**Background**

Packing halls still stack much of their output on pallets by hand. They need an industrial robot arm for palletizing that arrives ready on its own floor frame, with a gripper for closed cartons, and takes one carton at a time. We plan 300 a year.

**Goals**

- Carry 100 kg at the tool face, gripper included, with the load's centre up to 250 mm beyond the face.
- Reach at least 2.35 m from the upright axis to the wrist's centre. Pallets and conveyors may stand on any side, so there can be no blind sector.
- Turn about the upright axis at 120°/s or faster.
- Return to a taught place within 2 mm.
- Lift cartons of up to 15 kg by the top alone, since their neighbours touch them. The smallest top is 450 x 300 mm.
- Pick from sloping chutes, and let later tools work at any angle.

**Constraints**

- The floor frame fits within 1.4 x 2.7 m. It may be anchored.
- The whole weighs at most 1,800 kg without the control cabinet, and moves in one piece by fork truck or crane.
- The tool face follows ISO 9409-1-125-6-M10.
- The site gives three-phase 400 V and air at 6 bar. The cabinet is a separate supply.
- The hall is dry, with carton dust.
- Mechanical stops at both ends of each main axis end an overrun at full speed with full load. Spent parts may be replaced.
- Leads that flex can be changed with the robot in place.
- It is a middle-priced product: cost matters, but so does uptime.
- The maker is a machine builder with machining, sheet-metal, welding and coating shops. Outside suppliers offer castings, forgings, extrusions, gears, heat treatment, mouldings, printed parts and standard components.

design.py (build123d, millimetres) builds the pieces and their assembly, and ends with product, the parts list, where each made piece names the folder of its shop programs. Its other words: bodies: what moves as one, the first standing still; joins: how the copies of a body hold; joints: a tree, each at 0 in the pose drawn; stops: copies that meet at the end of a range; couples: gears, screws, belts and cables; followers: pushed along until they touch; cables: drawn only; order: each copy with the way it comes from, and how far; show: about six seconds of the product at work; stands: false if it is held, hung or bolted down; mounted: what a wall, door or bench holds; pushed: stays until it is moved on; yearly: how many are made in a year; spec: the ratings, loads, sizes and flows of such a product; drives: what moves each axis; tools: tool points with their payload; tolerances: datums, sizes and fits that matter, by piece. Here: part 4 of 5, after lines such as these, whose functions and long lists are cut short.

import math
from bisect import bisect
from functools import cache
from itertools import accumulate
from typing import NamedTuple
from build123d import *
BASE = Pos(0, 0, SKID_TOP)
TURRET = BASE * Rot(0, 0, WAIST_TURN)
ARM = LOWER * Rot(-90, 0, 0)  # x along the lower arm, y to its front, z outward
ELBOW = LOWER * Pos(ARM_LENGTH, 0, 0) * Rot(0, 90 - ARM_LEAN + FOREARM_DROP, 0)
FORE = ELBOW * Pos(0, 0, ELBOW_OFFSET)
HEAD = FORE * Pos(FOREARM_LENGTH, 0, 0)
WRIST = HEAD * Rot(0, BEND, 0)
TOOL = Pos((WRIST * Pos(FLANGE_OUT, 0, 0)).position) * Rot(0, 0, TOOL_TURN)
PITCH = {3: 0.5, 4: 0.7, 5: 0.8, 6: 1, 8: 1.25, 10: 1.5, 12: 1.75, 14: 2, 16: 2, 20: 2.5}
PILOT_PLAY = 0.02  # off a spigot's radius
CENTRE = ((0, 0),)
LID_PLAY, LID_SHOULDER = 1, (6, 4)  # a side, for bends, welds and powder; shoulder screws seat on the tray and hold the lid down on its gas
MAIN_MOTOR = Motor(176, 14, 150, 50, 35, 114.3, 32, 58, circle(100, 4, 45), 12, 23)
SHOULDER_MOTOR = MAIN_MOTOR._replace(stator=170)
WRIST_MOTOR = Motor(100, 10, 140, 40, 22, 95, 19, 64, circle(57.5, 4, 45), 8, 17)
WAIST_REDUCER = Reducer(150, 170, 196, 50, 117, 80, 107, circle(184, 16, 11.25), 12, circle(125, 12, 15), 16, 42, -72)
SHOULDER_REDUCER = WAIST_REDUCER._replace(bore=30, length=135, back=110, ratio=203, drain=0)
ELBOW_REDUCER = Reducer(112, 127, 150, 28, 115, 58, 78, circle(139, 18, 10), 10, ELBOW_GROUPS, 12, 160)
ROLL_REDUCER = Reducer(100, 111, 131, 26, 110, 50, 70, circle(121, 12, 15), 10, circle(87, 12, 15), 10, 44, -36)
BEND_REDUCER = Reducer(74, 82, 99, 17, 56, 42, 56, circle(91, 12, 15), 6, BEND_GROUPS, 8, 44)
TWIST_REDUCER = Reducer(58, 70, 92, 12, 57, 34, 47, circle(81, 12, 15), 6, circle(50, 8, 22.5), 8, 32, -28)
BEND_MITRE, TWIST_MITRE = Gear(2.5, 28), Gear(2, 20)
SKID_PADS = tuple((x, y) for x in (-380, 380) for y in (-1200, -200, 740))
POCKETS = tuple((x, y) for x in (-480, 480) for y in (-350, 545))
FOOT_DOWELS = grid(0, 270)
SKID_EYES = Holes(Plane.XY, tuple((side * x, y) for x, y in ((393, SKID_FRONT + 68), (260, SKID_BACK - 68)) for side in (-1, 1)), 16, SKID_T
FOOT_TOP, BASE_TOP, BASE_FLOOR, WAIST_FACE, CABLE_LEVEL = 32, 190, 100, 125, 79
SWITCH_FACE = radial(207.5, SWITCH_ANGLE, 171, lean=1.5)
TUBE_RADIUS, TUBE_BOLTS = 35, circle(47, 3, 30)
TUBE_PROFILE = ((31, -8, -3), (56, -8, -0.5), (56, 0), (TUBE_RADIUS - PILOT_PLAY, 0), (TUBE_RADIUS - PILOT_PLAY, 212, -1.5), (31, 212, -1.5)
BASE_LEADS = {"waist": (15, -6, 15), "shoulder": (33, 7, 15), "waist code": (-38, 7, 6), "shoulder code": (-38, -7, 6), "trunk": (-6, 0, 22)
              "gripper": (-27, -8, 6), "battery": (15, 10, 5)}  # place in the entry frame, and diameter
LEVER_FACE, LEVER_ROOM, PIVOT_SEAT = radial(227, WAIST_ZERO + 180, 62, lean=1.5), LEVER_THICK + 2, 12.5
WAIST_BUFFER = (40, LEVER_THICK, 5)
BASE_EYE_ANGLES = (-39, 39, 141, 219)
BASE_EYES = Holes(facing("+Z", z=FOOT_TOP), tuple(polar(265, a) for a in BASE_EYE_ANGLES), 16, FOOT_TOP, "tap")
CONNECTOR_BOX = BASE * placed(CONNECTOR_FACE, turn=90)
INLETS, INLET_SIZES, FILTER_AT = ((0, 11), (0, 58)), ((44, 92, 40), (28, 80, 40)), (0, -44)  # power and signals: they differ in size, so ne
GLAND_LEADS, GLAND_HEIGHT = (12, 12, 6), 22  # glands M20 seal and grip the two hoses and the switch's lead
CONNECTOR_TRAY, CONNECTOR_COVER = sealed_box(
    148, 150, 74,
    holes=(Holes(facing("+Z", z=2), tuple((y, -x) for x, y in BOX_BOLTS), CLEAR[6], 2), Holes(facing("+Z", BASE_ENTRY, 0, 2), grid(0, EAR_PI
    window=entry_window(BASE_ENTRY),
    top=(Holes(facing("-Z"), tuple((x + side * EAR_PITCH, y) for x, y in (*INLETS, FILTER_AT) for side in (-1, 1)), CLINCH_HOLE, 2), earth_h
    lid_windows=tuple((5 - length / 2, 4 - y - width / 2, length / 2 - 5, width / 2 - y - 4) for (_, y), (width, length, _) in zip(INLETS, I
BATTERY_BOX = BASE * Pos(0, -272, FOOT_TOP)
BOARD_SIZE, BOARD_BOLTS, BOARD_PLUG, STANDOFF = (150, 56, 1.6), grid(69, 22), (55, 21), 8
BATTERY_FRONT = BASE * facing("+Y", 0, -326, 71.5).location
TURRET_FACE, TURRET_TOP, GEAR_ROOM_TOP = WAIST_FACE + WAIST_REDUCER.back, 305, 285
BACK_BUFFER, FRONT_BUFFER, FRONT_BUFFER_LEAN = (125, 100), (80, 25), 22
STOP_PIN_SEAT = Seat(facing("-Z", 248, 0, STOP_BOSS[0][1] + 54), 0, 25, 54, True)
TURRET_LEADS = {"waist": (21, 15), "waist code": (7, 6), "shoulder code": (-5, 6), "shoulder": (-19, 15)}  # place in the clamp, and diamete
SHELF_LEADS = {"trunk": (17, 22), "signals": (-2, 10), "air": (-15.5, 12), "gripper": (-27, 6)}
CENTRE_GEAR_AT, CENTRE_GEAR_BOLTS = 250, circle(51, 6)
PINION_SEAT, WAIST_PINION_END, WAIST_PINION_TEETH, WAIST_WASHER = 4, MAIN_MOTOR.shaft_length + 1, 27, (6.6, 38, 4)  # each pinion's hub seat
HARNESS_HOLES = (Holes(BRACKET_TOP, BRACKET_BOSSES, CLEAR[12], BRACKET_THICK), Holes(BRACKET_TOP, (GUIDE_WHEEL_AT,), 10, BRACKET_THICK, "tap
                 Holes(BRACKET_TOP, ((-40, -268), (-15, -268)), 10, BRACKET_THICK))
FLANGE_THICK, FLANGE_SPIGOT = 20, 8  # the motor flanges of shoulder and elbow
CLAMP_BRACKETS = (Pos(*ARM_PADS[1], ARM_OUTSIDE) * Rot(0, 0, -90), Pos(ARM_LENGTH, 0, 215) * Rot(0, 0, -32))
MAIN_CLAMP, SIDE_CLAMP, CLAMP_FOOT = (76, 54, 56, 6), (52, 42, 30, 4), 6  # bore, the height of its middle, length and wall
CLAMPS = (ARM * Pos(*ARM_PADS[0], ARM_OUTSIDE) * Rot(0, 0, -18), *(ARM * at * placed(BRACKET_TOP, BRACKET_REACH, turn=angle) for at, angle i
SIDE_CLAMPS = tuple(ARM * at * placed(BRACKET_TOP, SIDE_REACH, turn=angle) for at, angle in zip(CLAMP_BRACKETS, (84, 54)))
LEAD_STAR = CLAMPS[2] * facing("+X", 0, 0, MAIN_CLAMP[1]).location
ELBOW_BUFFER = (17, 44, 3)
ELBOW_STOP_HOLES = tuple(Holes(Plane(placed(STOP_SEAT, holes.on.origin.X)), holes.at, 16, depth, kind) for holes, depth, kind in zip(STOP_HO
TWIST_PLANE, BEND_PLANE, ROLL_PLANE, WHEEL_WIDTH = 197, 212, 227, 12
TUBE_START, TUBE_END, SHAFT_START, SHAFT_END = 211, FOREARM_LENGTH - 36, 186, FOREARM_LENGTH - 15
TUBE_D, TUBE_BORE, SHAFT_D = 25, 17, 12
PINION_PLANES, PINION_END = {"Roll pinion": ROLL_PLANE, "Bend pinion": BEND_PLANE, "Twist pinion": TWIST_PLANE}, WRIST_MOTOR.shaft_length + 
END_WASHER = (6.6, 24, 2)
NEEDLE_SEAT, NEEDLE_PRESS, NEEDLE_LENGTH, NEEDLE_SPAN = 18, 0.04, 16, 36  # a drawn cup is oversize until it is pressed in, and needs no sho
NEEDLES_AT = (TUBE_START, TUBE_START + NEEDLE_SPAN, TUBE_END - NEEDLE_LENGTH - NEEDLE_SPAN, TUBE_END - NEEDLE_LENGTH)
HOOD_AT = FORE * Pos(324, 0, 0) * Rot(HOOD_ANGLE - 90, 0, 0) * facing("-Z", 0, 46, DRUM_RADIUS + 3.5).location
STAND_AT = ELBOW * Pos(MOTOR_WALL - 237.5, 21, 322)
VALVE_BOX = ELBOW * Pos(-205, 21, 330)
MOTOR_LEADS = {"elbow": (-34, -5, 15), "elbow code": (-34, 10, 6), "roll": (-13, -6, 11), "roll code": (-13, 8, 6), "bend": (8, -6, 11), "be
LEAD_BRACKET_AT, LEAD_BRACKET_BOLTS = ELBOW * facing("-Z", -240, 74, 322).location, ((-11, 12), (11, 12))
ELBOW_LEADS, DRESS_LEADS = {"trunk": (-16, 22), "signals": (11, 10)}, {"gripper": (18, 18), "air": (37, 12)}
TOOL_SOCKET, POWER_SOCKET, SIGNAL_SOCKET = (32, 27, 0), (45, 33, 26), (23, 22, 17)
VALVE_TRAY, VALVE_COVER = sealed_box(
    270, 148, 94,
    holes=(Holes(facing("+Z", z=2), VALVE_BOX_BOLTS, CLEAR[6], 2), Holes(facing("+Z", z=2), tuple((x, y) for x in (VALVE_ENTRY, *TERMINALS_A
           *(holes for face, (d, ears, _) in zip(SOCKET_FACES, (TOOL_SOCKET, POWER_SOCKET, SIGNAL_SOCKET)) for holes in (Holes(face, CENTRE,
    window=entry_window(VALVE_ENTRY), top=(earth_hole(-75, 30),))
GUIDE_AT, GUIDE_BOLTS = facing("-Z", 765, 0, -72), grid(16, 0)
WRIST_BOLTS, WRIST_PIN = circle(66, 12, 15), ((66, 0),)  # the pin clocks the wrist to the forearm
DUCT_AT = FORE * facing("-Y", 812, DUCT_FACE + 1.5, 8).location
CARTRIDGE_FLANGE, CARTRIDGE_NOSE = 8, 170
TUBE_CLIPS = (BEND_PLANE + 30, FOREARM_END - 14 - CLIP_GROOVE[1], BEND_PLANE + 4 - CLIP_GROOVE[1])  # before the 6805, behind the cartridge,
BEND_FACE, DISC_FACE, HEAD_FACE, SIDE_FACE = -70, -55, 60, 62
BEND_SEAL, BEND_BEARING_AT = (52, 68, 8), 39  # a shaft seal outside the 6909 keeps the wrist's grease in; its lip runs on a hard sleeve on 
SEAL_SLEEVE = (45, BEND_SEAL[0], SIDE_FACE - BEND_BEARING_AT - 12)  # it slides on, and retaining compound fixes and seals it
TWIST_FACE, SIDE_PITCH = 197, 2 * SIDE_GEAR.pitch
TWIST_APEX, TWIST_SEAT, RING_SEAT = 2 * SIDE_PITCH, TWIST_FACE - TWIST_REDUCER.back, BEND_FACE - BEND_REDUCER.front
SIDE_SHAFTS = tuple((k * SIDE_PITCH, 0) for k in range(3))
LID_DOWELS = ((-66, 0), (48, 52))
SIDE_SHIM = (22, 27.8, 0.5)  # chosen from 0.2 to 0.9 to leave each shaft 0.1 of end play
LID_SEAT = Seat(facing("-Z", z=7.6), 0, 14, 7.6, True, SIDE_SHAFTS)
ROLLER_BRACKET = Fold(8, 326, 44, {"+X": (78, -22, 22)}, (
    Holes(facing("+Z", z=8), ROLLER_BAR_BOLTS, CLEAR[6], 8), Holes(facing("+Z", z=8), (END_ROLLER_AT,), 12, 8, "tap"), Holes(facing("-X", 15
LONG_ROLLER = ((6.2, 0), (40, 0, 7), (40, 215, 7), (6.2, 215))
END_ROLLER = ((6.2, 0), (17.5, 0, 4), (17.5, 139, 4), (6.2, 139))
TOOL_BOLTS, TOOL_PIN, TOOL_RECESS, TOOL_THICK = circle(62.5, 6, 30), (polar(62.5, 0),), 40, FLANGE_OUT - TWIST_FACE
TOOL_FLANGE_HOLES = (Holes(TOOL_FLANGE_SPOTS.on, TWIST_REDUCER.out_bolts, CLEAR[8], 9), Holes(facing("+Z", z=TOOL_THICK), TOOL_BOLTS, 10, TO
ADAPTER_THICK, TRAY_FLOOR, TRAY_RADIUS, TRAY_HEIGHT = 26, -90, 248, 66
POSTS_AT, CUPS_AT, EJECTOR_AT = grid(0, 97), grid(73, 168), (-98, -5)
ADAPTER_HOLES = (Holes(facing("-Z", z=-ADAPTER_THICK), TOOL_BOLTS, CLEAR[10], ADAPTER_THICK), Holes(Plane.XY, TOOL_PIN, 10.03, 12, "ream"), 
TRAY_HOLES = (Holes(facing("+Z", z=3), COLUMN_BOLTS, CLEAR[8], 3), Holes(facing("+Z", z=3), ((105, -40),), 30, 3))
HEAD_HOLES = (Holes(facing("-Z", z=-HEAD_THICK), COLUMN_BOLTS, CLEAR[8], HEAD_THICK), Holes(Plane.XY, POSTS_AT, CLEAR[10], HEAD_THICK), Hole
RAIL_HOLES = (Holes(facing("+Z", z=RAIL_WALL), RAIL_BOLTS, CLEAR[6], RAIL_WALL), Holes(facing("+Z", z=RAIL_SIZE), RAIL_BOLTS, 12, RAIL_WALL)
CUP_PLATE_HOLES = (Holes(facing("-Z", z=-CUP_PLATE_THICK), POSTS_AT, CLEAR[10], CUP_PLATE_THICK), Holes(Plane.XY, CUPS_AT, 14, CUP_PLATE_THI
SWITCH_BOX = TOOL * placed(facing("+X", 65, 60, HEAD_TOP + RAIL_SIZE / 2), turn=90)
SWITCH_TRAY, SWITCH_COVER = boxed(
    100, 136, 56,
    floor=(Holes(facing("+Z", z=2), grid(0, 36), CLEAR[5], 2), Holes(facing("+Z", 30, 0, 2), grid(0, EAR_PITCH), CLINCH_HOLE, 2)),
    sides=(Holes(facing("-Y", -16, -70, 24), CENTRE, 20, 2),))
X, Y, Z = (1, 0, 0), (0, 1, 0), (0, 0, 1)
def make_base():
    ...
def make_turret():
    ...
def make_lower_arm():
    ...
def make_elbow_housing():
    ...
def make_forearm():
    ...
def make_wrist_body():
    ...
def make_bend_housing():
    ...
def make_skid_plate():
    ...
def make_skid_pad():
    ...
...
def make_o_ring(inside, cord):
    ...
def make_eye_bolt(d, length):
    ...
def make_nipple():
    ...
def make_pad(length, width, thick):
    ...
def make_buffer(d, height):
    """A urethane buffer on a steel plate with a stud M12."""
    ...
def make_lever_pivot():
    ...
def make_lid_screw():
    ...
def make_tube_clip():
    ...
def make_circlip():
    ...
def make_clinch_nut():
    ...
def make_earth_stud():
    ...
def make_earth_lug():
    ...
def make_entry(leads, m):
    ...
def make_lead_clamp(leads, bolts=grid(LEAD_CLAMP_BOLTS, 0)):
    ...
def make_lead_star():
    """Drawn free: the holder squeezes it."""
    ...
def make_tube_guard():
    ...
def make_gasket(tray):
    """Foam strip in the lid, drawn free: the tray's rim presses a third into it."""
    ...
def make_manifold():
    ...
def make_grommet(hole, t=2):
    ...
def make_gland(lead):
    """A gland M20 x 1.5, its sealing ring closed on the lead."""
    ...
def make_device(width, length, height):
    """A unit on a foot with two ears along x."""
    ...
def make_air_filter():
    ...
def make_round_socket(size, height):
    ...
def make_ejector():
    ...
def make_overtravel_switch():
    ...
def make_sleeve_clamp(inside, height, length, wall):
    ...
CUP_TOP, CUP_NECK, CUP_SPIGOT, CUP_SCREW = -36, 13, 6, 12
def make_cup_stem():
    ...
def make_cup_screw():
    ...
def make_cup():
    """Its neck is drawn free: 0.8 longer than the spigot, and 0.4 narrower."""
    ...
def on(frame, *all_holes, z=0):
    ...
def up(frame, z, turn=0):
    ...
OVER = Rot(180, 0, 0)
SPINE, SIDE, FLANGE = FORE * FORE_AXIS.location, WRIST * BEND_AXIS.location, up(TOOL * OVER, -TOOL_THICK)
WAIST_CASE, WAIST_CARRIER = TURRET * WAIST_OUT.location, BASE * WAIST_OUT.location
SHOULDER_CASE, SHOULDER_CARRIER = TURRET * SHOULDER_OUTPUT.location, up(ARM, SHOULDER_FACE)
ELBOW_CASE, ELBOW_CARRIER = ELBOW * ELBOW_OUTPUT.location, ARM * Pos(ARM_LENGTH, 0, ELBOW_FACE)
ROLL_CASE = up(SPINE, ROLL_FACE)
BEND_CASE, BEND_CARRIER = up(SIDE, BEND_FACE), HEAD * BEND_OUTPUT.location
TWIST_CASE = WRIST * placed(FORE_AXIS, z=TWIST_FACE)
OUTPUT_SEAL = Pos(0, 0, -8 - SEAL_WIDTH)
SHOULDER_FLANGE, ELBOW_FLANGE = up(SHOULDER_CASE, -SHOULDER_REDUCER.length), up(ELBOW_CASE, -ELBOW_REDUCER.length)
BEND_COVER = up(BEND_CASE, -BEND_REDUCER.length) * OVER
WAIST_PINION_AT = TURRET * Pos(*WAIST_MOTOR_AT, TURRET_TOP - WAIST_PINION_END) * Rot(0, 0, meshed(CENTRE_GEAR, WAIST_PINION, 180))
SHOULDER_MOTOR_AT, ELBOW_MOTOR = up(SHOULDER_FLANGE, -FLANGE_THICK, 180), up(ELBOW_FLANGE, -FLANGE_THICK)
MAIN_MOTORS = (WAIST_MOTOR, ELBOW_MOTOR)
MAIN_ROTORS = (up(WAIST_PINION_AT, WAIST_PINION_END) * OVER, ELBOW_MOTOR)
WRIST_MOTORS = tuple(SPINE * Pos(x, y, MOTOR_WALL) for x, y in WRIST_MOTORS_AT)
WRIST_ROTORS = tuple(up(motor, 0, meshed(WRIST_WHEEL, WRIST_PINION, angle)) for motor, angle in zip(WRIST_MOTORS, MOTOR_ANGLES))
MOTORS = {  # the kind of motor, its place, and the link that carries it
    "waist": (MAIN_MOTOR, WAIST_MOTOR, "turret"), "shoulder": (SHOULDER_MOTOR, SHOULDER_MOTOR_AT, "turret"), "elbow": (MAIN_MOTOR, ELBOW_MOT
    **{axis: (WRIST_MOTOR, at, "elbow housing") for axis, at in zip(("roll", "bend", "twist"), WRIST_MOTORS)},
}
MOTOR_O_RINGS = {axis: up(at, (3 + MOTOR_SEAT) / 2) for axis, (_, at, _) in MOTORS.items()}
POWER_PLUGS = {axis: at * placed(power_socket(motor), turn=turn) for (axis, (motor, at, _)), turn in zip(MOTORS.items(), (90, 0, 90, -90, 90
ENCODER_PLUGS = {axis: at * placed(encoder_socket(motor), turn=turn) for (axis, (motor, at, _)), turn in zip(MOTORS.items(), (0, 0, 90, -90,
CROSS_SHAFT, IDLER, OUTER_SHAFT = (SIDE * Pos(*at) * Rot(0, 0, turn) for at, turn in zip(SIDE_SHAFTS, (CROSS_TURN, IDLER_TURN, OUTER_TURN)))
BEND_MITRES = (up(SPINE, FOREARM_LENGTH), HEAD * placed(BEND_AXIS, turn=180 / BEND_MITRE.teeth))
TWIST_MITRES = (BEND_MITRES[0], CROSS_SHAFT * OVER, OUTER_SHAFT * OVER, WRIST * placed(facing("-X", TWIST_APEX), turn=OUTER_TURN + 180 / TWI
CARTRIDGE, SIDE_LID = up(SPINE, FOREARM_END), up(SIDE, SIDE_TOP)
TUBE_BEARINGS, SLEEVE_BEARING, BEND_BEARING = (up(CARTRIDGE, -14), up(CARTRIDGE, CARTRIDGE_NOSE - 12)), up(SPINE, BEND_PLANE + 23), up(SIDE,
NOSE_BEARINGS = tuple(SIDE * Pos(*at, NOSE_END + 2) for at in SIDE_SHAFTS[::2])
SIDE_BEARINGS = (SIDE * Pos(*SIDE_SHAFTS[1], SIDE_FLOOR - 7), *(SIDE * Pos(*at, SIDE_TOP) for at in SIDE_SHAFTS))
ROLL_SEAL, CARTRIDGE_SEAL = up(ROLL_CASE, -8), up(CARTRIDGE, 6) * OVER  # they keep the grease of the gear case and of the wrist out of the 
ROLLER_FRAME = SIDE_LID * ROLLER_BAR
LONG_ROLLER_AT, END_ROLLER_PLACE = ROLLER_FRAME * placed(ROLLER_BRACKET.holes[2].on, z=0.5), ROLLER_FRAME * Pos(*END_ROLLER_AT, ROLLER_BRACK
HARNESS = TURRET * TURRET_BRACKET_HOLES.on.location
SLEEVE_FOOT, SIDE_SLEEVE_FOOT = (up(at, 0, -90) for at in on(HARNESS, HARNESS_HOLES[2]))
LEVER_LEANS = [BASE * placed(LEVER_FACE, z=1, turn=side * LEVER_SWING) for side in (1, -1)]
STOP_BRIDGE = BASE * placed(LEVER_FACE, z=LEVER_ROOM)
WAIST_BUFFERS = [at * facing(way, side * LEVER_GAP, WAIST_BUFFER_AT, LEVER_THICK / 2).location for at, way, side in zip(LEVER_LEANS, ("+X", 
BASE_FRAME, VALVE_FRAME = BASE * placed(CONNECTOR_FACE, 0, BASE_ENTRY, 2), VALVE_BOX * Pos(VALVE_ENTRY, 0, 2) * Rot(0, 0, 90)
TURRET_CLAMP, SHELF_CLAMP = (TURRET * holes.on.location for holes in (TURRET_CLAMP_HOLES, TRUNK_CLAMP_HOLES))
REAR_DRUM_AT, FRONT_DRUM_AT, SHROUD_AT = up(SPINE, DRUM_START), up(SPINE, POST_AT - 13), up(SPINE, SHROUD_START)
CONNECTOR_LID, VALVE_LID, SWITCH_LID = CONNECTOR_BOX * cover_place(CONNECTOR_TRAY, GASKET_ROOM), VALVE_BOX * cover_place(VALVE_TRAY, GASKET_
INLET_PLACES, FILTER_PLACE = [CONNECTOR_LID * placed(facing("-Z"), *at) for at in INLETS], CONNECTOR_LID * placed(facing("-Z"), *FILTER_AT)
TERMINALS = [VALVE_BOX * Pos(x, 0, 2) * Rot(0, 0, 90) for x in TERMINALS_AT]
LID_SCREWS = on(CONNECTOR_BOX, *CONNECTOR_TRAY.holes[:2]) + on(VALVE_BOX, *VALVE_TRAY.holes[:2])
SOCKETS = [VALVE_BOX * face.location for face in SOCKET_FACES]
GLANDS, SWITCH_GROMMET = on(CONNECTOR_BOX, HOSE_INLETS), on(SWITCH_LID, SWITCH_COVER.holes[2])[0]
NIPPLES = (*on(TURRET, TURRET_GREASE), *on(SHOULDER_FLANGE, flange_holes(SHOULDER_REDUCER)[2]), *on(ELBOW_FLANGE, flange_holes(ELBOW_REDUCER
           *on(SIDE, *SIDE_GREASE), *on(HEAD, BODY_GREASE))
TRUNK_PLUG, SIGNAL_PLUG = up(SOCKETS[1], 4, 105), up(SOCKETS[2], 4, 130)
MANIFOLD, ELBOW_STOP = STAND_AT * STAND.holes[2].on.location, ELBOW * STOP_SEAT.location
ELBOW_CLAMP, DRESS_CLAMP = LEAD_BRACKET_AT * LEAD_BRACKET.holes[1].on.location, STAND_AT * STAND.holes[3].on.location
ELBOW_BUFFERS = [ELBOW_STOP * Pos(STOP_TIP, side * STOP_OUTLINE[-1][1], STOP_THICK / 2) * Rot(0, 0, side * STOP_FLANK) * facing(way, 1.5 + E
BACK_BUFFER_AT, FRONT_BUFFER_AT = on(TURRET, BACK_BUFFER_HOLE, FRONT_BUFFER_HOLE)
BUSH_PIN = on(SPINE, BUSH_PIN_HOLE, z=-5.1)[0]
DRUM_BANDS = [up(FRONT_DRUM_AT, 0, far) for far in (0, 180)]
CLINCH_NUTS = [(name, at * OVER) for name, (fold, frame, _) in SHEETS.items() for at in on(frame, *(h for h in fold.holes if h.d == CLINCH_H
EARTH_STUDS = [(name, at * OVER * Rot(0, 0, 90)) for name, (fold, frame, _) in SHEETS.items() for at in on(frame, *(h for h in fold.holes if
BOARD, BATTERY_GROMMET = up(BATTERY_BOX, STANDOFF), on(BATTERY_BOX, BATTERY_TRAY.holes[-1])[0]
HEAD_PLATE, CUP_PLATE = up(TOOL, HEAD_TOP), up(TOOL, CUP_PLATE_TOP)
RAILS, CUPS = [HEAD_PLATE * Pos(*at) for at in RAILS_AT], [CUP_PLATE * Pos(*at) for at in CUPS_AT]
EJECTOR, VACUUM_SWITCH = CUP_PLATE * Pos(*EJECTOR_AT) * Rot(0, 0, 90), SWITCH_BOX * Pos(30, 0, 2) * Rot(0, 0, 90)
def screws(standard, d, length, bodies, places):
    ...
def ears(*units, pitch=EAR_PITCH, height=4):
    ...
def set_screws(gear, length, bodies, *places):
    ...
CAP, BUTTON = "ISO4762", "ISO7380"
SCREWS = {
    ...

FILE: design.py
    "Roller bracket screw": screws(CAP, 6, 16, "bend housing", on(ROLLER_FRAME, ROLLER_BRACKET.holes[0])),
    "Long roller axle": screws(CAP, 12, 240, "bend housing", [up(LONG_ROLLER_AT, LONG_ROLLER[-1][1] + 0.5)]),
    "End roller axle": screws(CAP, 12, 160, "bend housing", [up(END_ROLLER_PLACE, END_ROLLER[-1][1] + 0.5)]),
    "Tool flange screw": screws(CAP, 8, 20, "tool", on(FLANGE, TOOL_FLANGE_HOLES[0])),
    "Adapter bolt": screws(CAP, 10, 40, "tool", on(TOOL, ADAPTER_HOLES[0])),
    "Column screw": screws(CAP, 8, 120, "tool", on(HEAD_PLATE, HEAD_HOLES[0])),
    "Post screw": screws(CAP, 10, 30, ("tool",) * 2, on(HEAD_PLATE, HEAD_HOLES[1]) + on(CUP_PLATE, CUP_PLATE_HOLES[0])),
    "Rail screw": screws(CAP, 6, 16, "tool", [at for rail in RAILS for at in on(rail, RAIL_HOLES[0])]),
    "Switch tray screw": screws(BUTTON, 5, 12, "tool", on(SWITCH_BOX, SWITCH_TRAY.holes[2])),
    "Ejector screw": screws(BUTTON, 4, 12, "tool", ears(EJECTOR)),
    "Waist pinion screw": screws(CAP, 6, 20, "waist rotor", [up(WAIST_PINION_AT * OVER, WAIST_WASHER[2])]),
    "Pinion screw": screws(CAP, 6, 16, ("roll rotor", "bend rotor", "twist rotor"), [up(at, PINION_END + END_WASHER[2]) for at in WRIST_ROTORS]),
    "Roll wheel set screw": set_screws("Roll wheel", 8, "roll sleeve", up(SPINE, ROLL_PLANE)),
    "Twist wheel set screw": set_screws("Twist wheel", 6, "drive shaft", up(SPINE, TWIST_PLANE)),
    "Bend mitre set screw": set_screws(BEND_MITRE, 6, ("drive tube", "bend input"), *BEND_MITRES),
    "Twist mitre set screw": set_screws(TWIST_MITRE, 5, ("drive shaft", "cross shaft", "outer shaft", "twist input"), *TWIST_MITRES),
}


def screw_set(name):
    return [(at, make_screw(*SCREWS[name][:3])) for at in SCREWS[name].places]


if __name__ == "__main__":
    assembly = Compound(children=[
        BASE * make_skid_plate(),  # Skid plate-1
        *[Pos(x, y) * make_skid_pad() for x, y in SKID_PADS],  # Skid pad
        *[BASE * Pos(x, y) * make_fork_pocket() for x, y in POCKETS],  # Fork pocket
        *[at * make_eye_bolt(16, 27) for at in on(BASE, SKID_EYES)],  # Skid eye bolt
        BASE * Pos(*FOOT_DOWELS[0], -16) * make_dowel(16, 32),  # Foot dowel-1
        BASE * Pos(*FOOT_DOWELS[1], -16) * make_diamond_pin(16, 32, 15.8),  # Foot diamond pin-1
        BASE * make_base(),  # Base-1
        *[up(at, 0, a + 90) * make_eye_bolt(16, 27) for at, a in zip(on(BASE, BASE_EYES), BASE_EYE_ANGLES)],  # Base eye bolt
        up(BASE, BASE_FLOOR) * make_cable_tube(),  # Cable tube-1
        up(BASE, BASE_FLOOR + TUBE_PROFILE[-1][1]) * make_tube_guard(),  # Tube guard-1
        LEVER_LEANS[0] * make_stop_lever(),  # Stop lever-1
        STOP_BRIDGE * make_stop_bridge(),  # Stop bridge-1
        BASE * LEVER_FACE.location * make_lever_pivot(),  # Lever pivot-1
        *[at * make_pad(*WAIST_BUFFER) for at in WAIST_BUFFERS],  # Waist buffer
        *[at * make_clinch_nut() for _, at in CLINCH_NUTS],  # Clinch nut
        *[at * make_earth_stud() for _, at in EARTH_STUDS],  # Earth stud
        *[up(at, 2) * make_earth_lug() for _, at in EARTH_STUDS],  # Earth lug
        *[up(at, 3) * make_nut(5, 8, 4.7) for _, at in EARTH_STUDS],  # Earth nut
        BASE * SWITCH_FACE.location * make_overtravel_switch(),  # Overtravel switch-1
        CONNECTOR_BOX * make_connector_tray(),  # Connector tray-1
        CONNECTOR_LID * make_connector_cover(),  # Connector cover-1
        up(CONNECTOR_LID, CONNECTOR_COVER.t) * make_gasket(CONNECTOR_TRAY),  # Connector gasket-1
        BASE_FRAME * make_entry(BASE_LEADS, 5),  # Base entry frame-1
        INLET_PLACES[0] * make_device(*INLET_SIZES[0]),  # Power inlet-1
        INLET_PLACES[1] * make_device(*INLET_SIZES[1]),  # Signal inlet-1
        FILTER_PLACE * make_air_filter(),  # Air filter-1
        *[at * make_gland(GLAND_LEADS[0]) for at in GLANDS[:2]],  # Hose gland
        GLANDS[2] * make_gland(GLAND_LEADS[2]),  # Lead gland-1
        *[up(at, -CONNECTOR_TRAY.t) * OVER * make_nut(20, 24, 4) for at in GLANDS],  # Gland nut
        SWITCH_GROMMET * make_grommet(20),  # Grommet-1
        BATTERY_GROMMET * make_grommet(12),  # Battery grommet-1
        BATTERY_BOX * make_battery_tray(),  # Battery tray-1
        *[BATTERY_BOX * Pos(x, y) * make_bush(3, 4.2, STANDOFF) for x, y in BOARD_BOLTS],  # Standoff
        BOARD * make_battery_board(),  # Battery board-1
        BATTERY_FRONT * make_battery_cover(),  # Battery cover-1

        TURRET * make_turret(),  # Turret-1
        up(TURRET, TURRET_TOP - 10) * make_lip_seal(TUBE_RADIUS - PILOT_PLAY, 45, 10, 0.3),  # Tube seal-1
        up(TURRET, CENTRE_GEAR_AT) * make_centre_gear(),  # Centre gear-1
        up(WAIST_CASE, -WAIST_REDUCER.front) * make_overtravel_dog(),  # Overtravel dog-1
        WAIST_PINION_AT * make_waist_pinion(),  # Waist pinion-1
        WAIST_PINION_AT * OVER * make_bush(*WAIST_WASHER),  # Waist pinion washer-1
        SHOULDER_FLANGE * make_shoulder_motor_flange(),  # Shoulder motor flange-1
        up(SHOULDER_FLANGE, 3.5) * make_o_ring(295, 3),  # Shoulder O-ring-1
        BACK_BUFFER_AT * make_buffer(*BACK_BUFFER),  # Back buffer-1
        TURRET * STOP_PIN_SEAT.on.location * make_stop_pin(),  # Stop pin-1
        FRONT_BUFFER_AT * make_buffer(*FRONT_BUFFER),  # Front buffer-1
        TURRET_CLAMP * make_lead_clamp(TURRET_LEADS),  # Turret lead clamp-1
        SHELF_CLAMP * make_lead_clamp(SHELF_LEADS),  # Shelf lead clamp-1
        HARNESS * make_harness_bracket(),  # Harness bracket-1
        on(HARNESS, HARNESS_HOLES[1])[0] * make_guide_wheel(),  # Guide wheel-1
        SLEEVE_FOOT * make_sleeve_clamp(*MAIN_CLAMP),  # Sleeve foot-1
        SIDE_SLEEVE_FOOT * make_sleeve_clamp(*SIDE_CLAMP),  # Side sleeve foot-1
        *[at * make_nipple() for at in NIPPLES],  # Grease nipple

        ARM * make_lower_arm(),  # Lower arm-1
        *[ARM * at * make_clamp_bracket() for at in CLAMP_BRACKETS],  # Clamp bracket
        *[at * make_sleeve_clamp(*MAIN_CLAMP) for at in CLAMPS],  # Sleeve clamp
        *[at * make_sleeve_clamp(*SIDE_CLAMP) for at in SIDE_CLAMPS],  # Side sleeve clamp
        LEAD_STAR * make_lead_star(),  # Lead star-1

        ELBOW * make_elbow_housing(),  # Elbow housing-1
        ELBOW_FLANGE * make_elbow_motor_flange(),  # Elbow motor flange-1
        up(ELBOW_FLANGE, 3.5) * make_o_ring(219, 3),  # Elbow O-ring-1
        ELBOW_STOP * make_elbow_stop(),  # Elbow stop-1
        *[at * make_dowel(16, 60) for at in on(ELBOW, ELBOW_STOP_HOLES[1], z=-ELBOW_STOP_HOLES[1].depth)],  # Stop dowel
        *[at * make_pad(*ELBOW_BUFFER) for at in ELBOW_BUFFERS],  # Elbow buffer
        REAR_DRUM_AT * make_rear_drum(),  # Rear drum-1
        REAR_DRUM_AT * make_rear_drum_back(),  # Rear drum back-1
        HOOD_AT * make_hose_hood(),  # Hose hood-1
        STAND_AT * make_box_stand(),  # Box stand-1
        MANIFOLD * make_manifold(),  # Water manifold-1
        LEAD_BRACKET_AT * make_lead_bracket(),  # Lead bracket-1
        ELBOW_CLAMP * make_lead_clamp(ELBOW_LEADS, CENTRE),  # Elbow lead clamp-1
        DRESS_CLAMP * make_lead_clamp(DRESS_LEADS, CENTRE),  # Dress lead clamp-1
        VALVE_BOX * make_valve_tray(),  # Valve tray-1
        VALVE_FRAME * make_entry(MOTOR_LEADS, 4),  # Valve entry frame-1
        up(VALVE_LID, VALVE_COVER.t) * make_gasket(VALVE_TRAY),  # Valve gasket-1
        VALVE_LID * make_valve_cover(),  # Valve cover-1
        *[at * make_lid_screw() for at in LID_SCREWS],  # Lid screw
        *[at * make_device(50, 92, 45) for at in TERMINALS],  # Terminal block
        SOCKETS[0] * make_round_socket(TOOL_SOCKET, 32),  # Round socket-1
        SOCKETS[1] * make_round_socket(POWER_SOCKET, 16),  # Trunk socket-1
        SOCKETS[2] * make_round_socket(SIGNAL_SOCKET, 16),  # Signal socket-1
        TRUNK_PLUG * make_plug(*POWER_SOCKET[::2]),  # Trunk plug-1
        SIGNAL_PLUG * make_plug(*SIGNAL_SOCKET[::2]),  # Signal plug-1
        WRIST_ROTORS[0] * make_roll_pinion(),  # Roll pinion-1
        WRIST_ROTORS[1] * make_bend_pinion(),  # Bend pinion-1
        WRIST_ROTORS[2] * make_twist_pinion(),  # Twist pinion-1
        *[up(at, PINION_END) * make_bush(*END_WASHER) for at in WRIST_ROTORS],  # Pinion washer
        up(SPINE, ROLL_PLANE) * make_roll_wheel(),  # Roll wheel-1
        up(SPINE, BEND_PLANE) * make_bend_wheel(),  # Bend wheel-1
        up(SPINE, TWIST_PLANE) * make_twist_wheel(),  # Twist wheel-1

        FORE * make_forearm(),  # Forearm-1
        FRONT_DRUM_AT * make_front_drum(),  # Front drum-1
        FRONT_DRUM_AT * make_front_drum_back(),  # Front drum back-1
        *[at * make_drum_band() for at in DRUM_BANDS],  # Drum band
        SHROUD_AT * make_shroud(),  # Shroud-1
        DUCT_AT * make_hose_duct(),  # Hose duct-1
        FORE * GUIDE_AT.location * make_hose_guide(),  # Hose guide-1
        CARTRIDGE * make_bearing_cartridge(),  # Bearing cartridge-1
        CARTRIDGE * make_circlip(),  # Circlip-1
        ROLL_SEAL * make_lip_seal(TUBE_D / 2, ROLL_REDUCER.bore, SEAL_WIDTH, 0.3),  # Roll shaft seal-1
        CARTRIDGE_SEAL * make_lip_seal(TUBE_D / 2, 20, SEAL_WIDTH, 0.3),  # Wrist shaft seal-1
        CARTRIDGE * Pos(*WRIST_PIN[0], -8) * make_bush(3.6, 6, 24),  # Wrist pin-1
        *[up(SPINE, z) * make_tube_clip() for z in TUBE_CLIPS],  # Tube circlip
        SPINE * make_drive_tube(),  # Drive tube-1
        SPINE * make_drive_shaft(),  # Drive shaft-1
        up(SPINE, (TUBE_START + TUBE_END) / 2 - 10) * make_steady_bush(),  # Steady bush-1
        BUSH_PIN * make_bush(1.8, 3, 5),  # Bush pin-1
        *[up(SPINE, z) * make_bush(SHAFT_D + 0.04, NEEDLE_SEAT + NEEDLE_PRESS, NEEDLE_LENGTH) for z in NEEDLES_AT],  # Needle bearing
        *[up(SPINE, z) * make_thrust_washer() for z in (TUBE_START - 2, TUBE_END)],  # Thrust washer
        *[at * make_spacer_ring() for at in (up(SLEEVE_BEARING, -2), up(CARTRIDGE, CARTRIDGE_NOSE))],  # Spacer ring

        SLEEVE_BEARING * make_bearing_ring("6805", False),  # Sleeve bearing inner ring-1
        SLEEVE_BEARING * make_bearing_ring("6805", True),  # Sleeve bearing outer ring-1
        *[at * make_bearing_ring("6005", False) for at in TUBE_BEARINGS],  # Tube bearing inner ring
        *[at * make_bearing_ring("6005", True) for at in TUBE_BEARINGS],  # Tube bearing outer ring

        HEAD * make_wrist_body(),  # Wrist body-1
        WRIST * make_bend_housing(),  # Bend housing-1
        BEND_COVER * make_bend_cover(),  # Bend cover-1
        BEND_BEARING * make_bearing_ring("6909", False),  # Bend bearing inner ring-1
        BEND_BEARING * make_bearing_ring("6909", True),  # Bend bearing outer ring-1
        up(SIDE, HEAD_FACE - BEND_SEAL[2]) * make_lip_seal(BEND_SEAL[0] / 2, BEND_SEAL[1] / 2, BEND_SEAL[2], 0.3),  # Bend shaft seal-1
        up(SIDE, SIDE_FACE) * OVER * make_seal_sleeve(),  # Seal sleeve-1
        *[at * make_mitre(BEND_MITRE) for at in BEND_MITRES],  # Bend mitre gear
        *[at * make_mitre(TWIST_MITRE) for at in TWIST_MITRES],  # Twist mitre gear
        SIDE * make_side_case(),  # Side case-1
        SIDE_LID * make_side_lid(),  # Side lid-1
        *[SIDE_LID * Pos(x, y, -10) * make_dowel(6, 20) for x, y in LID_DOWELS],  # Lid dowel
        *[SIDE_LID * Pos(x, y, LID_SEAT.height - SIDE_SHIM[2]) * make_bush(*SIDE_SHIM) for x, y in SIDE_SHAFTS],  # Side shim
        *[at * make_gear_shaft() for at in (CROSS_SHAFT, OUTER_SHAFT)],  # Gear shaft
        IDLER * make_idler_gear(),  # Idler gear-1
        *[at * make_bearing_ring("6902", False) for at in SIDE_BEARINGS],  # Side bearing inner ring
        *[at * make_bearing_ring("6902", True) for at in SIDE_BEARINGS],  # Side bearing outer ring
        *[at * make_bearing_ring("6202", False) for at in NOSE_BEARINGS],  # Nose bearing inner ring
        *[at * make_bearing_ring("6202", True) for at in NOSE_BEARINGS],  # Nose bearing outer ring
        ROLLER_FRAME * make_roller_bracket(),  # Roller bracket-1
        LONG_ROLLER_AT * make_long_roller(),  # Long roller-1
        END_ROLLER_PLACE * make_end_roller(),  # End roller-1
        up(LONG_ROLLER_AT, -8.5) * OVER * make_nut(12, 18, 10.8),  # Long roller nut-1
        up(END_ROLLER_PLACE, -8.5) * OVER * make_nut(12, 18, 10.8),  # End roller nut-1
        FLANGE * make_tool_flange(),  # Tool flange-1

        TOOL * Pos(*TOOL_PIN[0], -10) * make_dowel(10, 20),  # Tool dowel-1
        TOOL * make_tool_adapter(),  # Tool adapter-1
        up(TOOL, TRAY_FLOOR - 3) * make_tray_floor(),  # Tray floor-1
        up(TOOL, TRAY_FLOOR - 3) * make_tray_rim(),  # Tray rim-1
        up(TOOL, TRAY_FLOOR - 3 + TRAY_HEIGHT) * make_rim_edging(),  # Rim edging-1
        on(up(TOOL, TRAY_FLOOR - 3), TRAY_HOLES[1])[0] * make_grommet(TRAY_HOLES[1].d, 3),  # Tray grommet-1
        HEAD_PLATE * make_column(),  # Column-1
        HEAD_PLATE * make_head_plate(),  # Head plate-1
        *[at * make_rail() for at in RAILS],  # Rail
        *[at * make_bush(5, 7, 12) for at in on(RAILS[1], RAIL_HOLES[2], z=-12)],  # Rivet nut
        *[CUP_PLATE * Pos(x, y) * make_post() for x, y in POSTS_AT],  # Post
        CUP_PLATE * make_cup_plate(),  # Cup plate-1
        *[at * make_cup_stem() for at in CUPS],  # Cup stem
        *[at * make_nut(14, 21, 7) for at in CUPS],  # Cup stem nut
        *[at * make_cup() for at in CUPS],  # Suction cup
        *[up(at, CUP_TOP - CUP_NECK) * make_cup_screw() for at in CUPS],  # Cup screw
        EJECTOR * make_ejector(),  # Ejector-1
        SWITCH_BOX * make_switch_tray(),  # Switch tray-1
        SWITCH_LID * make_switch_cover(),  # Switch cover-1
        VACUUM_SWITCH * make_device(30, 60, 36),  # Vacuum switch-1

        WAIST_CASE * make_case(WAIST_REDUCER),  # Waist reducer case-1
        WAIST_CARRIER * make_carrier(WAIST_REDUCER),  # Waist reducer carrier-1
        WAIST_CASE * make_waist_input(),  # Waist reducer input-1
        *[up(WAIST_CASE, z) * make_main_bearing(WAIST_REDUCER) for z in races(WAIST_REDUCER)[3]],  # Waist reducer bearing
        WAIST_CASE * OUTPUT_SEAL * make_output_seal(WAIST_REDUCER),  # Waist reducer seal-1
        SHOULDER_CASE * make_case(SHOULDER_REDUCER, motor_flange=True),  # Shoulder reducer case-1
        SHOULDER_CARRIER * make_carrier(SHOULDER_REDUCER, open_ends=True),  # Shoulder reducer carrier-1
        SHOULDER_CASE * make_input_gear(SHOULDER_REDUCER),  # Shoulder reducer input-1
        *[up(SHOULDER_CASE, z) * make_main_bearing(SHOULDER_REDUCER) for z in races(SHOULDER_REDUCER)[3]],  # Shoulder reducer bearing
        SHOULDER_CASE * OUTPUT_SEAL * make_output_seal(SHOULDER_REDUCER),  # Shoulder reducer seal-1
        ELBOW_CASE * make_case(ELBOW_REDUCER, motor_flange=True),  # Elbow reducer case-1
        ELBOW_CARRIER * make_carrier(ELBOW_REDUCER, open_ends=True),  # Elbow reducer carrier-1
        ELBOW_CASE * make_input_gear(ELBOW_REDUCER),  # Elbow reducer input-1
        *[up(ELBOW_CASE, z) * make_main_bearing(ELBOW_REDUCER) for z in races(ELBOW_REDUCER)[3]],  # Elbow reducer bearing
        ELBOW_CASE * OUTPUT_SEAL * make_output_seal(ELBOW_REDUCER),  # Elbow reducer seal-1
        ROLL_CASE * make_case(ROLL_REDUCER),  # Roll reducer case-1
        ROLL_CASE * make_carrier(ROLL_REDUCER),  # Roll reducer carrier-1
        ROLL_CASE * make_roll_input(),  # Roll reducer input-1
        *[up(ROLL_CASE, z) * make_main_bearing(ROLL_REDUCER) for z in races(ROLL_REDUCER)[3]],  # Roll reducer bearing
        ROLL_CASE * OUTPUT_SEAL * make_output_seal(ROLL_REDUCER),  # Roll reducer seal-1
        BEND_CASE * make_case(BEND_REDUCER, closed_rear=True),  # Bend reducer case-1
        BEND_CARRIER * make_carrier(BEND_REDUCER, open_ends=True),  # Bend reducer carrier-1
        up(BEND_MITRES[1], BEND_FACE) * make_bend_input(),  # Bend reducer input-1
        *[up(BEND_CASE, z) * make_main_bearing(BEND_REDUCER) for z in races(BEND_REDUCER)[3]],  # Bend reducer bearing
        BEND_CASE * OUTPUT_SEAL * make_output_seal(BEND_REDUCER),  # Bend reducer seal-1
        TWIST_CASE * make_case(TWIST_REDUCER),  # Twist reducer case-1
        FLANGE * make_carrier(TWIST_REDUCER),  # Twist reducer carrier-1
        up(TWIST_MITRES[3] * OVER, TWIST_FACE - TWIST_APEX) * make_twist_input(),  # Twist reducer input-1
        *[up(TWIST_CASE, z) * make_main_bearing(TWIST_REDUCER) for z in races(TWIST_REDUCER)[3]],  # Twist reducer bearing
        TWIST_CASE * OUTPUT_SEAL * make_output_seal(TWIST_REDUCER),  # Twist reducer seal-1

        *[at * make_stator(MAIN_MOTOR) for at in MAIN_MOTORS],  # Main motor stator
        *[at * make_rotor(MAIN_MOTOR) for at in MAIN_ROTORS],  # Main motor rotor
        *[at * make_brake(MAIN_MOTOR) for at in MAIN_MOTORS],  # Main motor brake
        *[at * make_encoder(MAIN_MOTOR) for at in MAIN_MOTORS],  # Main motor encoder
        *[up(at, z) * make_motor_bearing(MAIN_MOTOR) for at in MAIN_MOTORS for z in motor_bearing(MAIN_MOTOR)[3]],  # Main motor bearing
        *[at * make_stator(WRIST_MOTOR) for at in WRIST_MOTORS],  # Wrist motor stator
        *[at * make_rotor(WRIST_MOTOR) for at in WRIST_ROTORS],  # Wrist motor rotor
        *[at * make_brake(WRIST_MOTOR) for at in WRIST_MOTORS],  # Wrist motor brake
        *[at * make_encoder(WRIST_MOTOR) for at in WRIST_MOTORS],  # Wrist motor encoder
        *[up(at, z) * make_motor_bearing(WRIST_MOTOR) for at in WRIST_MOTORS for z in motor_bearing(WRIST_MOTOR)[3]],  # Wrist motor bearing
        SHOULDER_MOTOR_AT * make_stator(SHOULDER_MOTOR),  # Shoulder motor stator-1
        up(SHOULDER_FLANGE, -FLANGE_THICK) * make_rotor(SHOULDER_MOTOR),  # Shoulder motor rotor-1
        SHOULDER_MOTOR_AT * make_brake(SHOULDER_MOTOR),  # Shoulder motor brake-1
        SHOULDER_MOTOR_AT * make_encoder(SHOULDER_MOTOR),  # Shoulder motor encoder-1
        *[up(SHOULDER_MOTOR_AT, z) * make_motor_bearing(SHOULDER_MOTOR) for z in motor_bearing(SHOULDER_MOTOR)[3]],  # Shoulder motor bearing
        *[POWER_PLUGS[axis] * make_plug(MAIN_MOTOR.plug) for axis in list(MOTORS)[:3]],  # Main power plug
        *[POWER_PLUGS[axis] * make_plug(WRIST_MOTOR.plug) for axis in list(MOTORS)[3:]],  # Wrist power plug
        *[at * make_plug(12) for at in ENCODER_PLUGS.values()],  # Encoder plug
        *[MOTOR_O_RINGS[axis] * make_o_ring(110, 2) for axis in list(MOTORS)[:3]],  # Main motor O-ring
        *[MOTOR_O_RINGS[axis] * make_o_ring(91, 2) for axis in list(MOTORS)[3:]],  # Wrist motor O-ring

        *[at * screw for at, screw in screw_set("Foot bolt")],  # Foot bolt
        *[at * screw for at, screw in screw_set("Waist carrier bolt")],  # Waist carrier bolt
        *[at * screw for at, screw in screw_set("Cable tube screw")],  # Cable tube screw
        *[at * screw for at, screw in screw_set("Stop bridge screw")],  # Stop bridge screw
        *[at * screw for at, screw in screw_set("Connector tray screw")],  # Connector tray screw
        *[at * screw for at, screw in screw_set("Base entry screw")],  # Base entry screw
        *[at * screw for at, screw in screw_set("Inlet screw")],  # Inlet screw
        *[at * screw for at, screw in screw_set("Battery tray screw")],  # Battery tray screw
        *[at * screw for at, screw in screw_set("Board screw")],  # Board screw
        *[at * screw for at, screw in screw_set("Battery cover screw")],  # Battery cover screw
        *[at * screw for at, screw in screw_set("Overtravel switch screw")],  # Overtravel switch screw
        *[at * screw for at, screw in screw_set("Cover screw")],  # Cover screw
        *[at * screw for at, screw in screw_set("Waist case bolt")],  # Waist case bolt
        *[at * screw for at, screw in screw_set("Centre gear screw")],  # Centre gear screw
        *[at * screw for at, screw in screw_set("Main motor bolt")],  # Main motor bolt
        *[at * screw for at, screw in screw_set("Motor flange screw")],  # Motor flange screw
        *[at * screw for at, screw in screw_set("Shoulder case bolt")],  # Shoulder case bolt
        *[at * screw for at, screw in screw_set("Harness bracket bolt")],  # Harness bracket bolt
        *[at * screw for at, screw in screw_set("Guide wheel screw")],  # Guide wheel screw
        *[at * screw for at, screw in screw_set("Sleeve foot screw")],  # Sleeve foot screw
        *[at * screw for at, screw in screw_set("Turret clamp screw")],  # Turret clamp screw
        *[at * screw for at, screw in screw_set("Grease plug")],  # Grease plug
        *[at * screw for at, screw in screw_set("Shoulder carrier bolt")],  # Shoulder carrier bolt
        *[at * screw for at, screw in screw_set("Elbow carrier bolt")],  # Elbow carrier bolt
        *[at * screw for at, screw in screw_set("Clamp bracket screw")],  # Clamp bracket screw
        *[at * screw for at, screw in screw_set("Sleeve clamp screw")],  # Sleeve clamp screw
        *[at * screw for at, screw in screw_set("Elbow case bolt")],  # Elbow case bolt
        *[at * screw for at, screw in screw_set("Elbow stop screw")],  # Elbow stop screw
        *[at * screw for at, screw in screw_set("Roll case bolt")],  # Roll case bolt
        *[at * screw for at, screw in screw_set("Wrist motor screw")],  # Wrist motor screw
        *[at * screw for at, screw in screw_set("Rear drum screw")],  # Rear drum screw
        *[at * screw for at, screw in screw_set("Box stand screw")],  # Box stand screw
        *[at * screw for at, screw in screw_set("Manifold screw")],  # Manifold screw
        *[at * screw for at, screw in screw_set("Lead bracket screw")],  # Lead bracket screw
        *[at * screw for at, screw in screw_set("Elbow clamp screw")],  # Elbow clamp screw
        *[at * screw for at, screw in screw_set("Valve tray screw")],  # Valve tray screw
        *[at * screw for at, screw in screw_set("Unit screw")],  # Unit screw
        *[at * screw for at, screw in screw_set("Socket screw")],  # Socket screw
        *[at * screw for at, screw in screw_set("Valve entry screw")],  # Valve entry screw
        *[at * screw for at, screw in screw_set("Roll carrier bolt")],  # Roll carrier bolt
        *[at * screw for at, screw in screw_set("Front drum screw")],  # Front drum screw
        *[at * screw for at, screw in screw_set("Shroud screw")],  # Shroud screw
        *[at * screw for at, screw in screw_set("Duct screw")],  # Duct screw
        *[at * screw for at, screw in screw_set("Hose guide screw")],  # Hose guide screw
        *[at * screw for at, screw in screw_set("Wrist foot bolt")],  # Wrist foot bolt
        *[at * screw for at, screw in screw_set("Bend carrier screw")],  # Bend carrier screw
        *[at * screw for at, screw in screw_set("Bend case screw")],  # Bend case screw
        *[at * screw for at, screw in screw_set("Twist case screw")],  # Twist case screw
        *[at * screw for at, screw in screw_set("Side case screw")],  # Side case screw
        *[at * screw for at, screw in screw_set("Side lid screw")],  # Side lid screw
        *[at * screw for at, screw in screw_set("Roller bracket screw")],  # Roller bracket screw
        *[at * screw for at, screw in screw_set("Long roller axle")],  # Long roller axle
        *[at * screw for at, screw in screw_set("End roller axle")],  # End roller axle
        *[at * screw for at, screw in screw_set("Tool flange screw")],  # Tool flange screw
        *[at * screw for at, screw in screw_set("Adapter bolt")],  # Adapter bolt
        *[at * screw for at, screw in screw_set("Column screw")],  # Column screw
        *[at * screw for at, screw in screw_set("Post screw")],  # Post screw
        *[at * screw for at, screw in screw_set("Rail screw")],  # Rail screw
        *[at * screw for at, screw in screw_set("Switch tray screw")],  # Switch tray screw
        *[at * screw for at, screw in screw_set("Ejector screw")],  # Ejector screw
        *[at * screw for at, screw in screw_set("Waist pinion screw")],  # Waist pinion screw
        *[at * screw for at, screw in screw_set("Pinion screw")],  # Pinion screw
        *[at * screw for at, screw in screw_set("Roll wheel set screw")],  # Roll wheel set screw
        *[at * screw for at, screw in screw_set("Twist wheel set screw")],  # Twist wheel set screw
        *[at * screw for at, screw in screw_set("Bend mitre set screw")],  # Bend mitre set screw
        *[at * screw for at, screw in screw_set("Twist mitre set screw")],  # Twist mitre set screw
    ])


# ---------------------------------------------------------------- the product
def spot(frame, *point):
    return [round(v, 3) for v in (frame * Pos(*point or (0, 0, 0))).position]


def heading(frame, way=Z):
    return [round(v, 6) for v in (frame * Pos(*way)).position - frame.position]


def each(name, *numbers):
    """Copies by number; one number n stands for 1 to n."""
    return [f"{name}-{k}" for k in (range(1, numbers[0] + 1) if len(numbers) == 1 else numbers)]


def share(name, k):
    """The numbers of the k-th share of a set of screws."""
    size = len(SCREWS[name].places) // len(SCREWS[name].bodies)
    return range(k * size, (k + 1) * size)


def made(name, material, finish, **more):
    return name, {"folder": name.lower().replace(" ", "_"), "material": material, "finish": finish, **more}


def bought(name, what, finish, grams, material="steel", threads=(), **more):
    return name, {"bought": what, "finish": finish, "material": material, "grams": grams, **({"threads": list(threads)} if threads else {}), **more}


def standard(name, what, finish=None):
    return name, {"bought": what, **({"finish": finish} if finish else {})}


def tapped(*all_holes):
    return [{"male": False, "d": h.d, "pitch": PITCH[h.d], "from": spot(at), "to": spot(at, 0, 0, -h.depth)} for h in all_holes if h.kind == "tap" for at in on(Pos(), h)]


def stud(d, start, end, frame=Pos(), pitch=None, male=True):
    return [{"male": male, "d": d, "pitch": pitch or PITCH[d], "from": spot(frame, 0, 0, start), "to": spot(frame, 0, 0, end)}]


def reducer_pieces(name, reducer, torque, grams, case=(), input_threads=()):
    what = f"cycloidal reducer {reducer.ratio}:1, {torque} N m, with main bearings"
    return (bought(f"{name} reducer case", what, IVORY, grams[0], threads=tapped(*case)),
            bought(f"{name} reducer carrier", what, BLACKENED, grams[1], threads=tapped(carrier_holes(reducer))),
            bought(f"{name} reducer input", what, "steel", grams[2], threads=tapped(*input_threads)),
            bought(f"{name} reducer bearing", what, "steel", grams[3]), bought(f"{name} reducer seal", what, "black rubber", grams[4], "rubber NBR"))


def motor_pieces(name, motor, kg, rating):
    what = f"AC servo motor 400 V {rating}, up to 4000 rpm, shaft seal, absolute encoder and thermal protector"
    return (bought(f"{name} motor stator", what, BLACK, 560 * kg), bought(f"{name} motor rotor", what, "steel", 240 * kg, threads=tapped(centre_hole(motor))), bought(f"{name} motor bearing", what, "steel", 15 * kg),
            bought(f"{name} motor brake", what, BLACK, 150 * kg, threads=stud(motor.plug, 2, 12, power_socket(motor).location, 1)),
            bought(f"{name} motor encoder", what, "black plastic", 20 * kg, "PBT-GF30", stud(12, 2, 12, encoder_socket(motor).location, 1)))


def bearing_pieces(name, size):
    return (standard(f"{name} {ring_name} ring", f"BEARING {size}") for ring_name in ("inner", "outer"))


IVORY, BLUE, BLACK, GREY, BLACKENED = "#e3e0cb paint", "#0b57c9 paint", "#1d1d20 paint", "#686873 paint", "blackened steel"
STEEL, SHEET, GEAR_STEEL, C45, ALLOY, CAST_ALLOY = "mild steel S235", "steel DC01", "case-hardening steel 16MnCr5", "steel C45", "aluminium 6061-T6", "aluminium A356"
TRUNK_POLES, SIGNAL_POLES = "630 V, 4 poles of 46 A, 12 of 23 A and 8 of 13 A", "26 poles 50 V 3 A, screened"
PIECES = dict((
    made("Skid plate", STEEL, BLUE), made("Skid pad", STEEL, BLUE), made("Fork pocket", STEEL, BLUE),
    made("Base", "cast iron", IVORY), made("Turret", "ductile iron", IVORY), made("Lower arm", "ductile iron", IVORY),
    made("Elbow housing", CAST_ALLOY, IVORY), made("Forearm", CAST_ALLOY, IVORY), made("Wrist body", CAST_ALLOY, IVORY), made("Bend housing", CAST_ALLOY, IVORY),
    made("Cable tube", C45, "steel"), made("Shoulder motor flange", C45, BLACKENED), made("Elbow motor flange", C45, BLACKENED),
    *(made(name, GEAR_STEEL, "steel") for name in ("Centre gear", "Waist pinion", *PINION_PLANES, "Roll wheel", "Bend wheel", "Twist wheel", "Gear shaft", "Idler gear")),
    made("Drive tube", "hardened shaft steel", "steel"), made("Drive shaft", "hardened shaft steel", "steel"), made("Steady bush", "acetal (POM)", "white plastic"),
    made("Thrust washer", "phosphor bronze", "bronze"), made("Spacer ring", C45, "steel"), made("Bearing cartridge", C45, BLACKENED),
    made("Side case", ALLOY, IVORY), made("Side lid", ALLOY, "#2b2b2f paint"), made("Bend cover", ALLOY, IVORY), made("Tool flange", C45, BLACKENED),
    made("Connector tray", SHEET, IVORY), made("Connector cover", SHEET, IVORY), made("Battery tray", SHEET, IVORY), made("Battery cover", SHEET, "#d9d9e0 paint"), made("Battery board", "FR4", "green plastic"),
    made("Overtravel dog", STEEL, IVORY), made("Harness bracket", STEEL, IVORY), made("Guide wheel", ALLOY, "aluminium"), made("Clamp bracket", STEEL, BLACK),
    made("Stop pin", "alloy steel 42CrMo4", BLACKENED), made("Stop lever", "structural steel S355", IVORY), made("Stop bridge", "structural steel S355", IVORY), made("Elbow stop", "structural steel S355", BLACKENED),
    made("Box stand", STEEL, BLACK), made("Lead bracket", STEEL, BLACK), made("Valve tray", SHEET, IVORY), made("Valve cover", SHEET, IVORY),
    *(made(name, SHEET, IVORY, inside=BLACK) for name in ("Rear drum", "Rear drum back", "Front drum", "Front drum back")), made("Hose hood", SHEET, IVORY), made("Drum band", SHEET, BLACK),
    made("Shroud", SHEET, GREY, inside=BLACK), made("Hose duct", SHEET, GREY), made("Hose guide", STEEL, BLACK),
    made("Roller bracket", STEEL, BLACK), made("Long roller", "acetal (POM)", "white plastic"), made("End roller", "acetal (POM)", "white plastic"),
    *(made(name, ALLOY, "aluminium") for name in ("Tool adapter", "Head plate", "Post", "Cup plate")),
    *(made(name, "aluminium 5052-H32", "aluminium") for name in ("Tray floor", "Tray rim")), *(made(name, "aluminium 6063-T6", "aluminium") for name in ("Column", "Rail")),
    made("Switch tray", SHEET, "#cdc4b0 paint"), made("Switch cover", SHEET, "#cdc4b0 paint"),

    *reducer_pieces("Waist", WAIST_REDUCER, 2500, (19000, 31000, 3600, 2000, 90), (drain_hole(WAIST_REDUCER),), (WAIST_INPUT_HOLES,)),
    *reducer_pieces("Shoulder", SHOULDER_REDUCER, 7000, (22500, 42000, 2400, 2300, 90), (rear_holes(SHOULDER_REDUCER),)),
    *reducer_pieces("Elbow", ELBOW_REDUCER, 3100, (10500, 21000, 1650, 1300, 60), (rear_holes(ELBOW_REDUCER),)),
    *reducer_pieces("Roll", ROLL_REDUCER, 980, (6900, 13000, 1280, 680, 45), (drain_hole(ROLL_REDUCER),)),
    *reducer_pieces("Bend", BEND_REDUCER, 570, (2150, 4600, 550, 180, 30)),
    *reducer_pieces("Twist", TWIST_REDUCER, 410, (2500, 3100, 240, 145, 25), (drain_hole(TWIST_REDUCER),)),
    *motor_pieces("Main", MAIN_MOTOR, 22, "4 kW 22 N m with 24 V brake 32 N m"), *motor_pieces("Shoulder", SHOULDER_MOTOR, 28, "5.5 kW 40 N m with 24 V brake 50 N m"),
    *motor_pieces("Wrist", WRIST_MOTOR, 7, "2 kW 6.4 N m with 24 V brake 8 N m"),
    *(bought(name, f"keyed circular plug M{d} with cable clamp, {poles}", "nickel", grams, "zinc", stud(d, 2, 12, pitch=1, male=False)) for name, d, poles, grams in (
        ("Main power plug", MAIN_MOTOR.plug, "6 poles 630 V 45 A", 120), ("Wrist power plug", WRIST_MOTOR.plug, "6 poles 630 V 20 A", 60), ("Encoder plug", 12, "8 poles", 25),
        ("Trunk plug", POWER_SOCKET[0], TRUNK_POLES, 330), ("Signal plug", SIGNAL_SOCKET[0], SIGNAL_POLES, 110))),
    bought("Bend mitre gear", "ground mitre gear, module 2.5, 28 teeth, splined bore 25", "steel", 420, threads=tapped(SET_SCREWS[BEND_MITRE])),
    bought("Twist mitre gear", "ground mitre gear, module 2, 20 teeth, splined bore 12", "steel", 85, threads=tapped(SET_SCREWS[TWIST_MITRE])),
    *bearing_pieces("Sleeve bearing", 6805), *bearing_pieces("Side bearing", 6902), *bearing_pieces("Nose bearing", 6202),
    bought("Bend bearing inner ring", "ball bearing 6909-2RS, 45 x 68 x 12", "steel", 45), bought("Bend bearing outer ring", "ball bearing 6909-2RS, 45 x 68 x 12", "steel", 85),
    bought("Tube bearing inner ring", "ball bearing 6005-2RS, 25 x 47 x 12", "steel", 25), bought("Tube bearing outer ring", "ball bearing 6005-2RS, 25 x 47 x 12", "steel", 55),
    bought("Needle bearing", "sealed drawn cup needle bearing HK1216-2RS, 12 x 18 x 16", "steel", 12),
    bought("Tube seal", "radial shaft seal 70 x 90 x 10", "black rubber", 40, "rubber NBR"), standard("Shoulder O-ring", "ORING 295x3"), standard("Elbow O-ring", "ORING 219x3"),
    bought("Roll shaft seal", "radial shaft seal 25 x 52 x 7", "black rubber", 18, "rubber NBR"), bought("Wrist shaft seal", "radial shaft seal 25 x 40 x 7", "black rubber", 10, "rubber NBR"),
    bought("Bend shaft seal", "radial shaft seal {} x {} x {}".format(*BEND_SEAL), "black rubber", 24, "rubber NBR"), bought("Seal sleeve", "hardened and ground seal sleeve {} x {} x {}".format(*SEAL_SLEEVE), "steel", 45),
    standard("Main motor O-ring", "ORING 110x2"), standard("Wrist motor O-ring", "ORING 91x2"),
    bought("Tube circlip", "circlip 25 x 1.2, DIN 471", BLACKENED, 2, "spring steel", flexible=True), bought("Wrist pin", "spring pin 6 x 24, ISO 8752", "steel", 3.5, "spring steel"),
    bought("Waist pinion washer", "shaft end washer 6.6 x 38 x 4", BLACKENED, 35), bought("Pinion washer", "shaft end washer 6.6 x 24 x 2", BLACKENED, 7), bought("Side shim", "shim ring 22 x 27.8 x 0.5", "steel", 1), standard("Stop dowel", "ISO2338 16x60"),
    standard("Foot dowel", "ISO2338 16x32"), bought("Foot diamond pin", "diamond locating pin 16 x 32, head 15.8", "steel", 45), standard("Lid dowel", "ISO2338 6x20"), standard("Tool dowel", "ISO2338 10x20"), standard("Standoff", f"STANDOFF M3x{STANDOFF}"),
    standard("Long roller nut", "ISO4032 M12"), standard("End roller nut", "ISO4032 M12"), standard("Cup stem nut", "ISO4035 M14"),
    standard("Clinch nut", "CLINCH M4"), standard("Earth stud", "STUD M5x12"), standard("Earth nut", "ISO4032 M5"), bought("Earth lug", "ring terminal M5 for 4 mm2", "tin", 2, "copper"),
    bought("Rivet nut", "blind rivet nut M5, knurled, flush", "zinc steel", 2, threads=stud(5, 0, 12, male=False)),
    bought("Bush pin", "spring pin 3 x 5, ISO 8752", "steel", 0.2, "spring steel"), bought("Circlip", "circlip 47 x 1.75, DIN 472", BLACKENED, 7, "spring steel", flexible=True),
    bought("Skid eye bolt", "high-strength eye bolt M16, grade 8, for 1000 kg on a slanted sling", "zinc steel", 280, threads=stud(16, 0, -27)), bought("Base eye bolt", "eye bolt M16, DIN 580", BLACKENED, 280, threads=stud(16, 0, -27)),
    bought("Grease nipple", "grease nipple M6, DIN 71412", "zinc steel", 4, threads=stud(6, 0, -6)),
    *(bought(name, f"urethane buffer {d} x {height}, {shore} Shore A, on a steel plate with stud M12", "black rubber", grams, "TPU", stud(12, 0, -18)) for name, (d, height), shore, grams in (
        ("Back buffer", BACK_BUFFER, 95, 1800), ("Front buffer", FRONT_BUFFER, 90, 290))),
    *(bought(name, "urethane pad {} x {} x {}, 90 Shore A".format(*size), "black rubber", grams, "TPU") for name, size, grams in (("Waist buffer", WAIST_BUFFER, 10), ("Elbow buffer", ELBOW_BUFFER, 2.5))),
    bought("Lever pivot", "shoulder screw 25 x 70, M20, class 12.9", BLACKENED, 440, threads=stud(20, -PIVOT_SEAT, -PIVOT_SEAT - 22)),
    bought("Lid screw", "low-head shoulder screw {} x {}, M4".format(*LID_SHOULDER), BLACKENED, 2.5, threads=stud(4, 0, -5)),
    *(bought(f"{name} entry frame", "split cable entry frame IP54, its rubber inserts with strain relief", "black plastic", 90, "PA6") for name in ("Base", "Valve")),
    *(bought(f"{name} lead clamp", "split block clamp for leads, with rubber inserts", "black plastic", grams, "PA6") for name, grams in (("Turret", 75), ("Shelf", 70), ("Elbow", 40), ("Dress", 40))),
    bought("Rim edging", "self-adhesive edge trim for sheet of 2 mm", "#e4dcc6 plastic", 55, "TPE"),
    bought("Lead star", "slit cable star for a conduit holder of 75 mm", "black rubber", 105, "rubber EPDM"),
    *(bought(f"{name} gasket", "self-adhesive closed-cell foam strip 6 x 3", "black rubber", 3, "foam") for name in ("Connector", "Valve")),
    bought("Tube guard", "slit edge bush for a bore of 62", "black plastic", 10, "PA6"), bought("Water manifold", "manifold with three hose unions", "nickel", 380, "aluminium 6061-T6"),
    bought("Sleeve clamp", "conduit holder for 75 mm", "black plastic", 150, "PA6-GF30"), bought("Side sleeve clamp", "conduit holder for 50 mm", "grey plastic", 90, "PA6-GF30"),
    bought("Sleeve foot", "conduit holder for 75 mm", IVORY, 150, "PA6-GF30"), bought("Side sleeve foot", "conduit holder for 50 mm", IVORY, 90, "PA6-GF30"),
    *(bought(name, f"rubber grommet for a hole of {d}", "black rubber", grams, "rubber EPDM") for name, d, grams in (("Grommet", 20, 3), ("Battery grommet", 12, 1), ("Tray grommet", 30, 5))),
    bought("Overtravel switch", "inductive limit switch 24 V", "black plastic", 110, "PBT-GF30"),
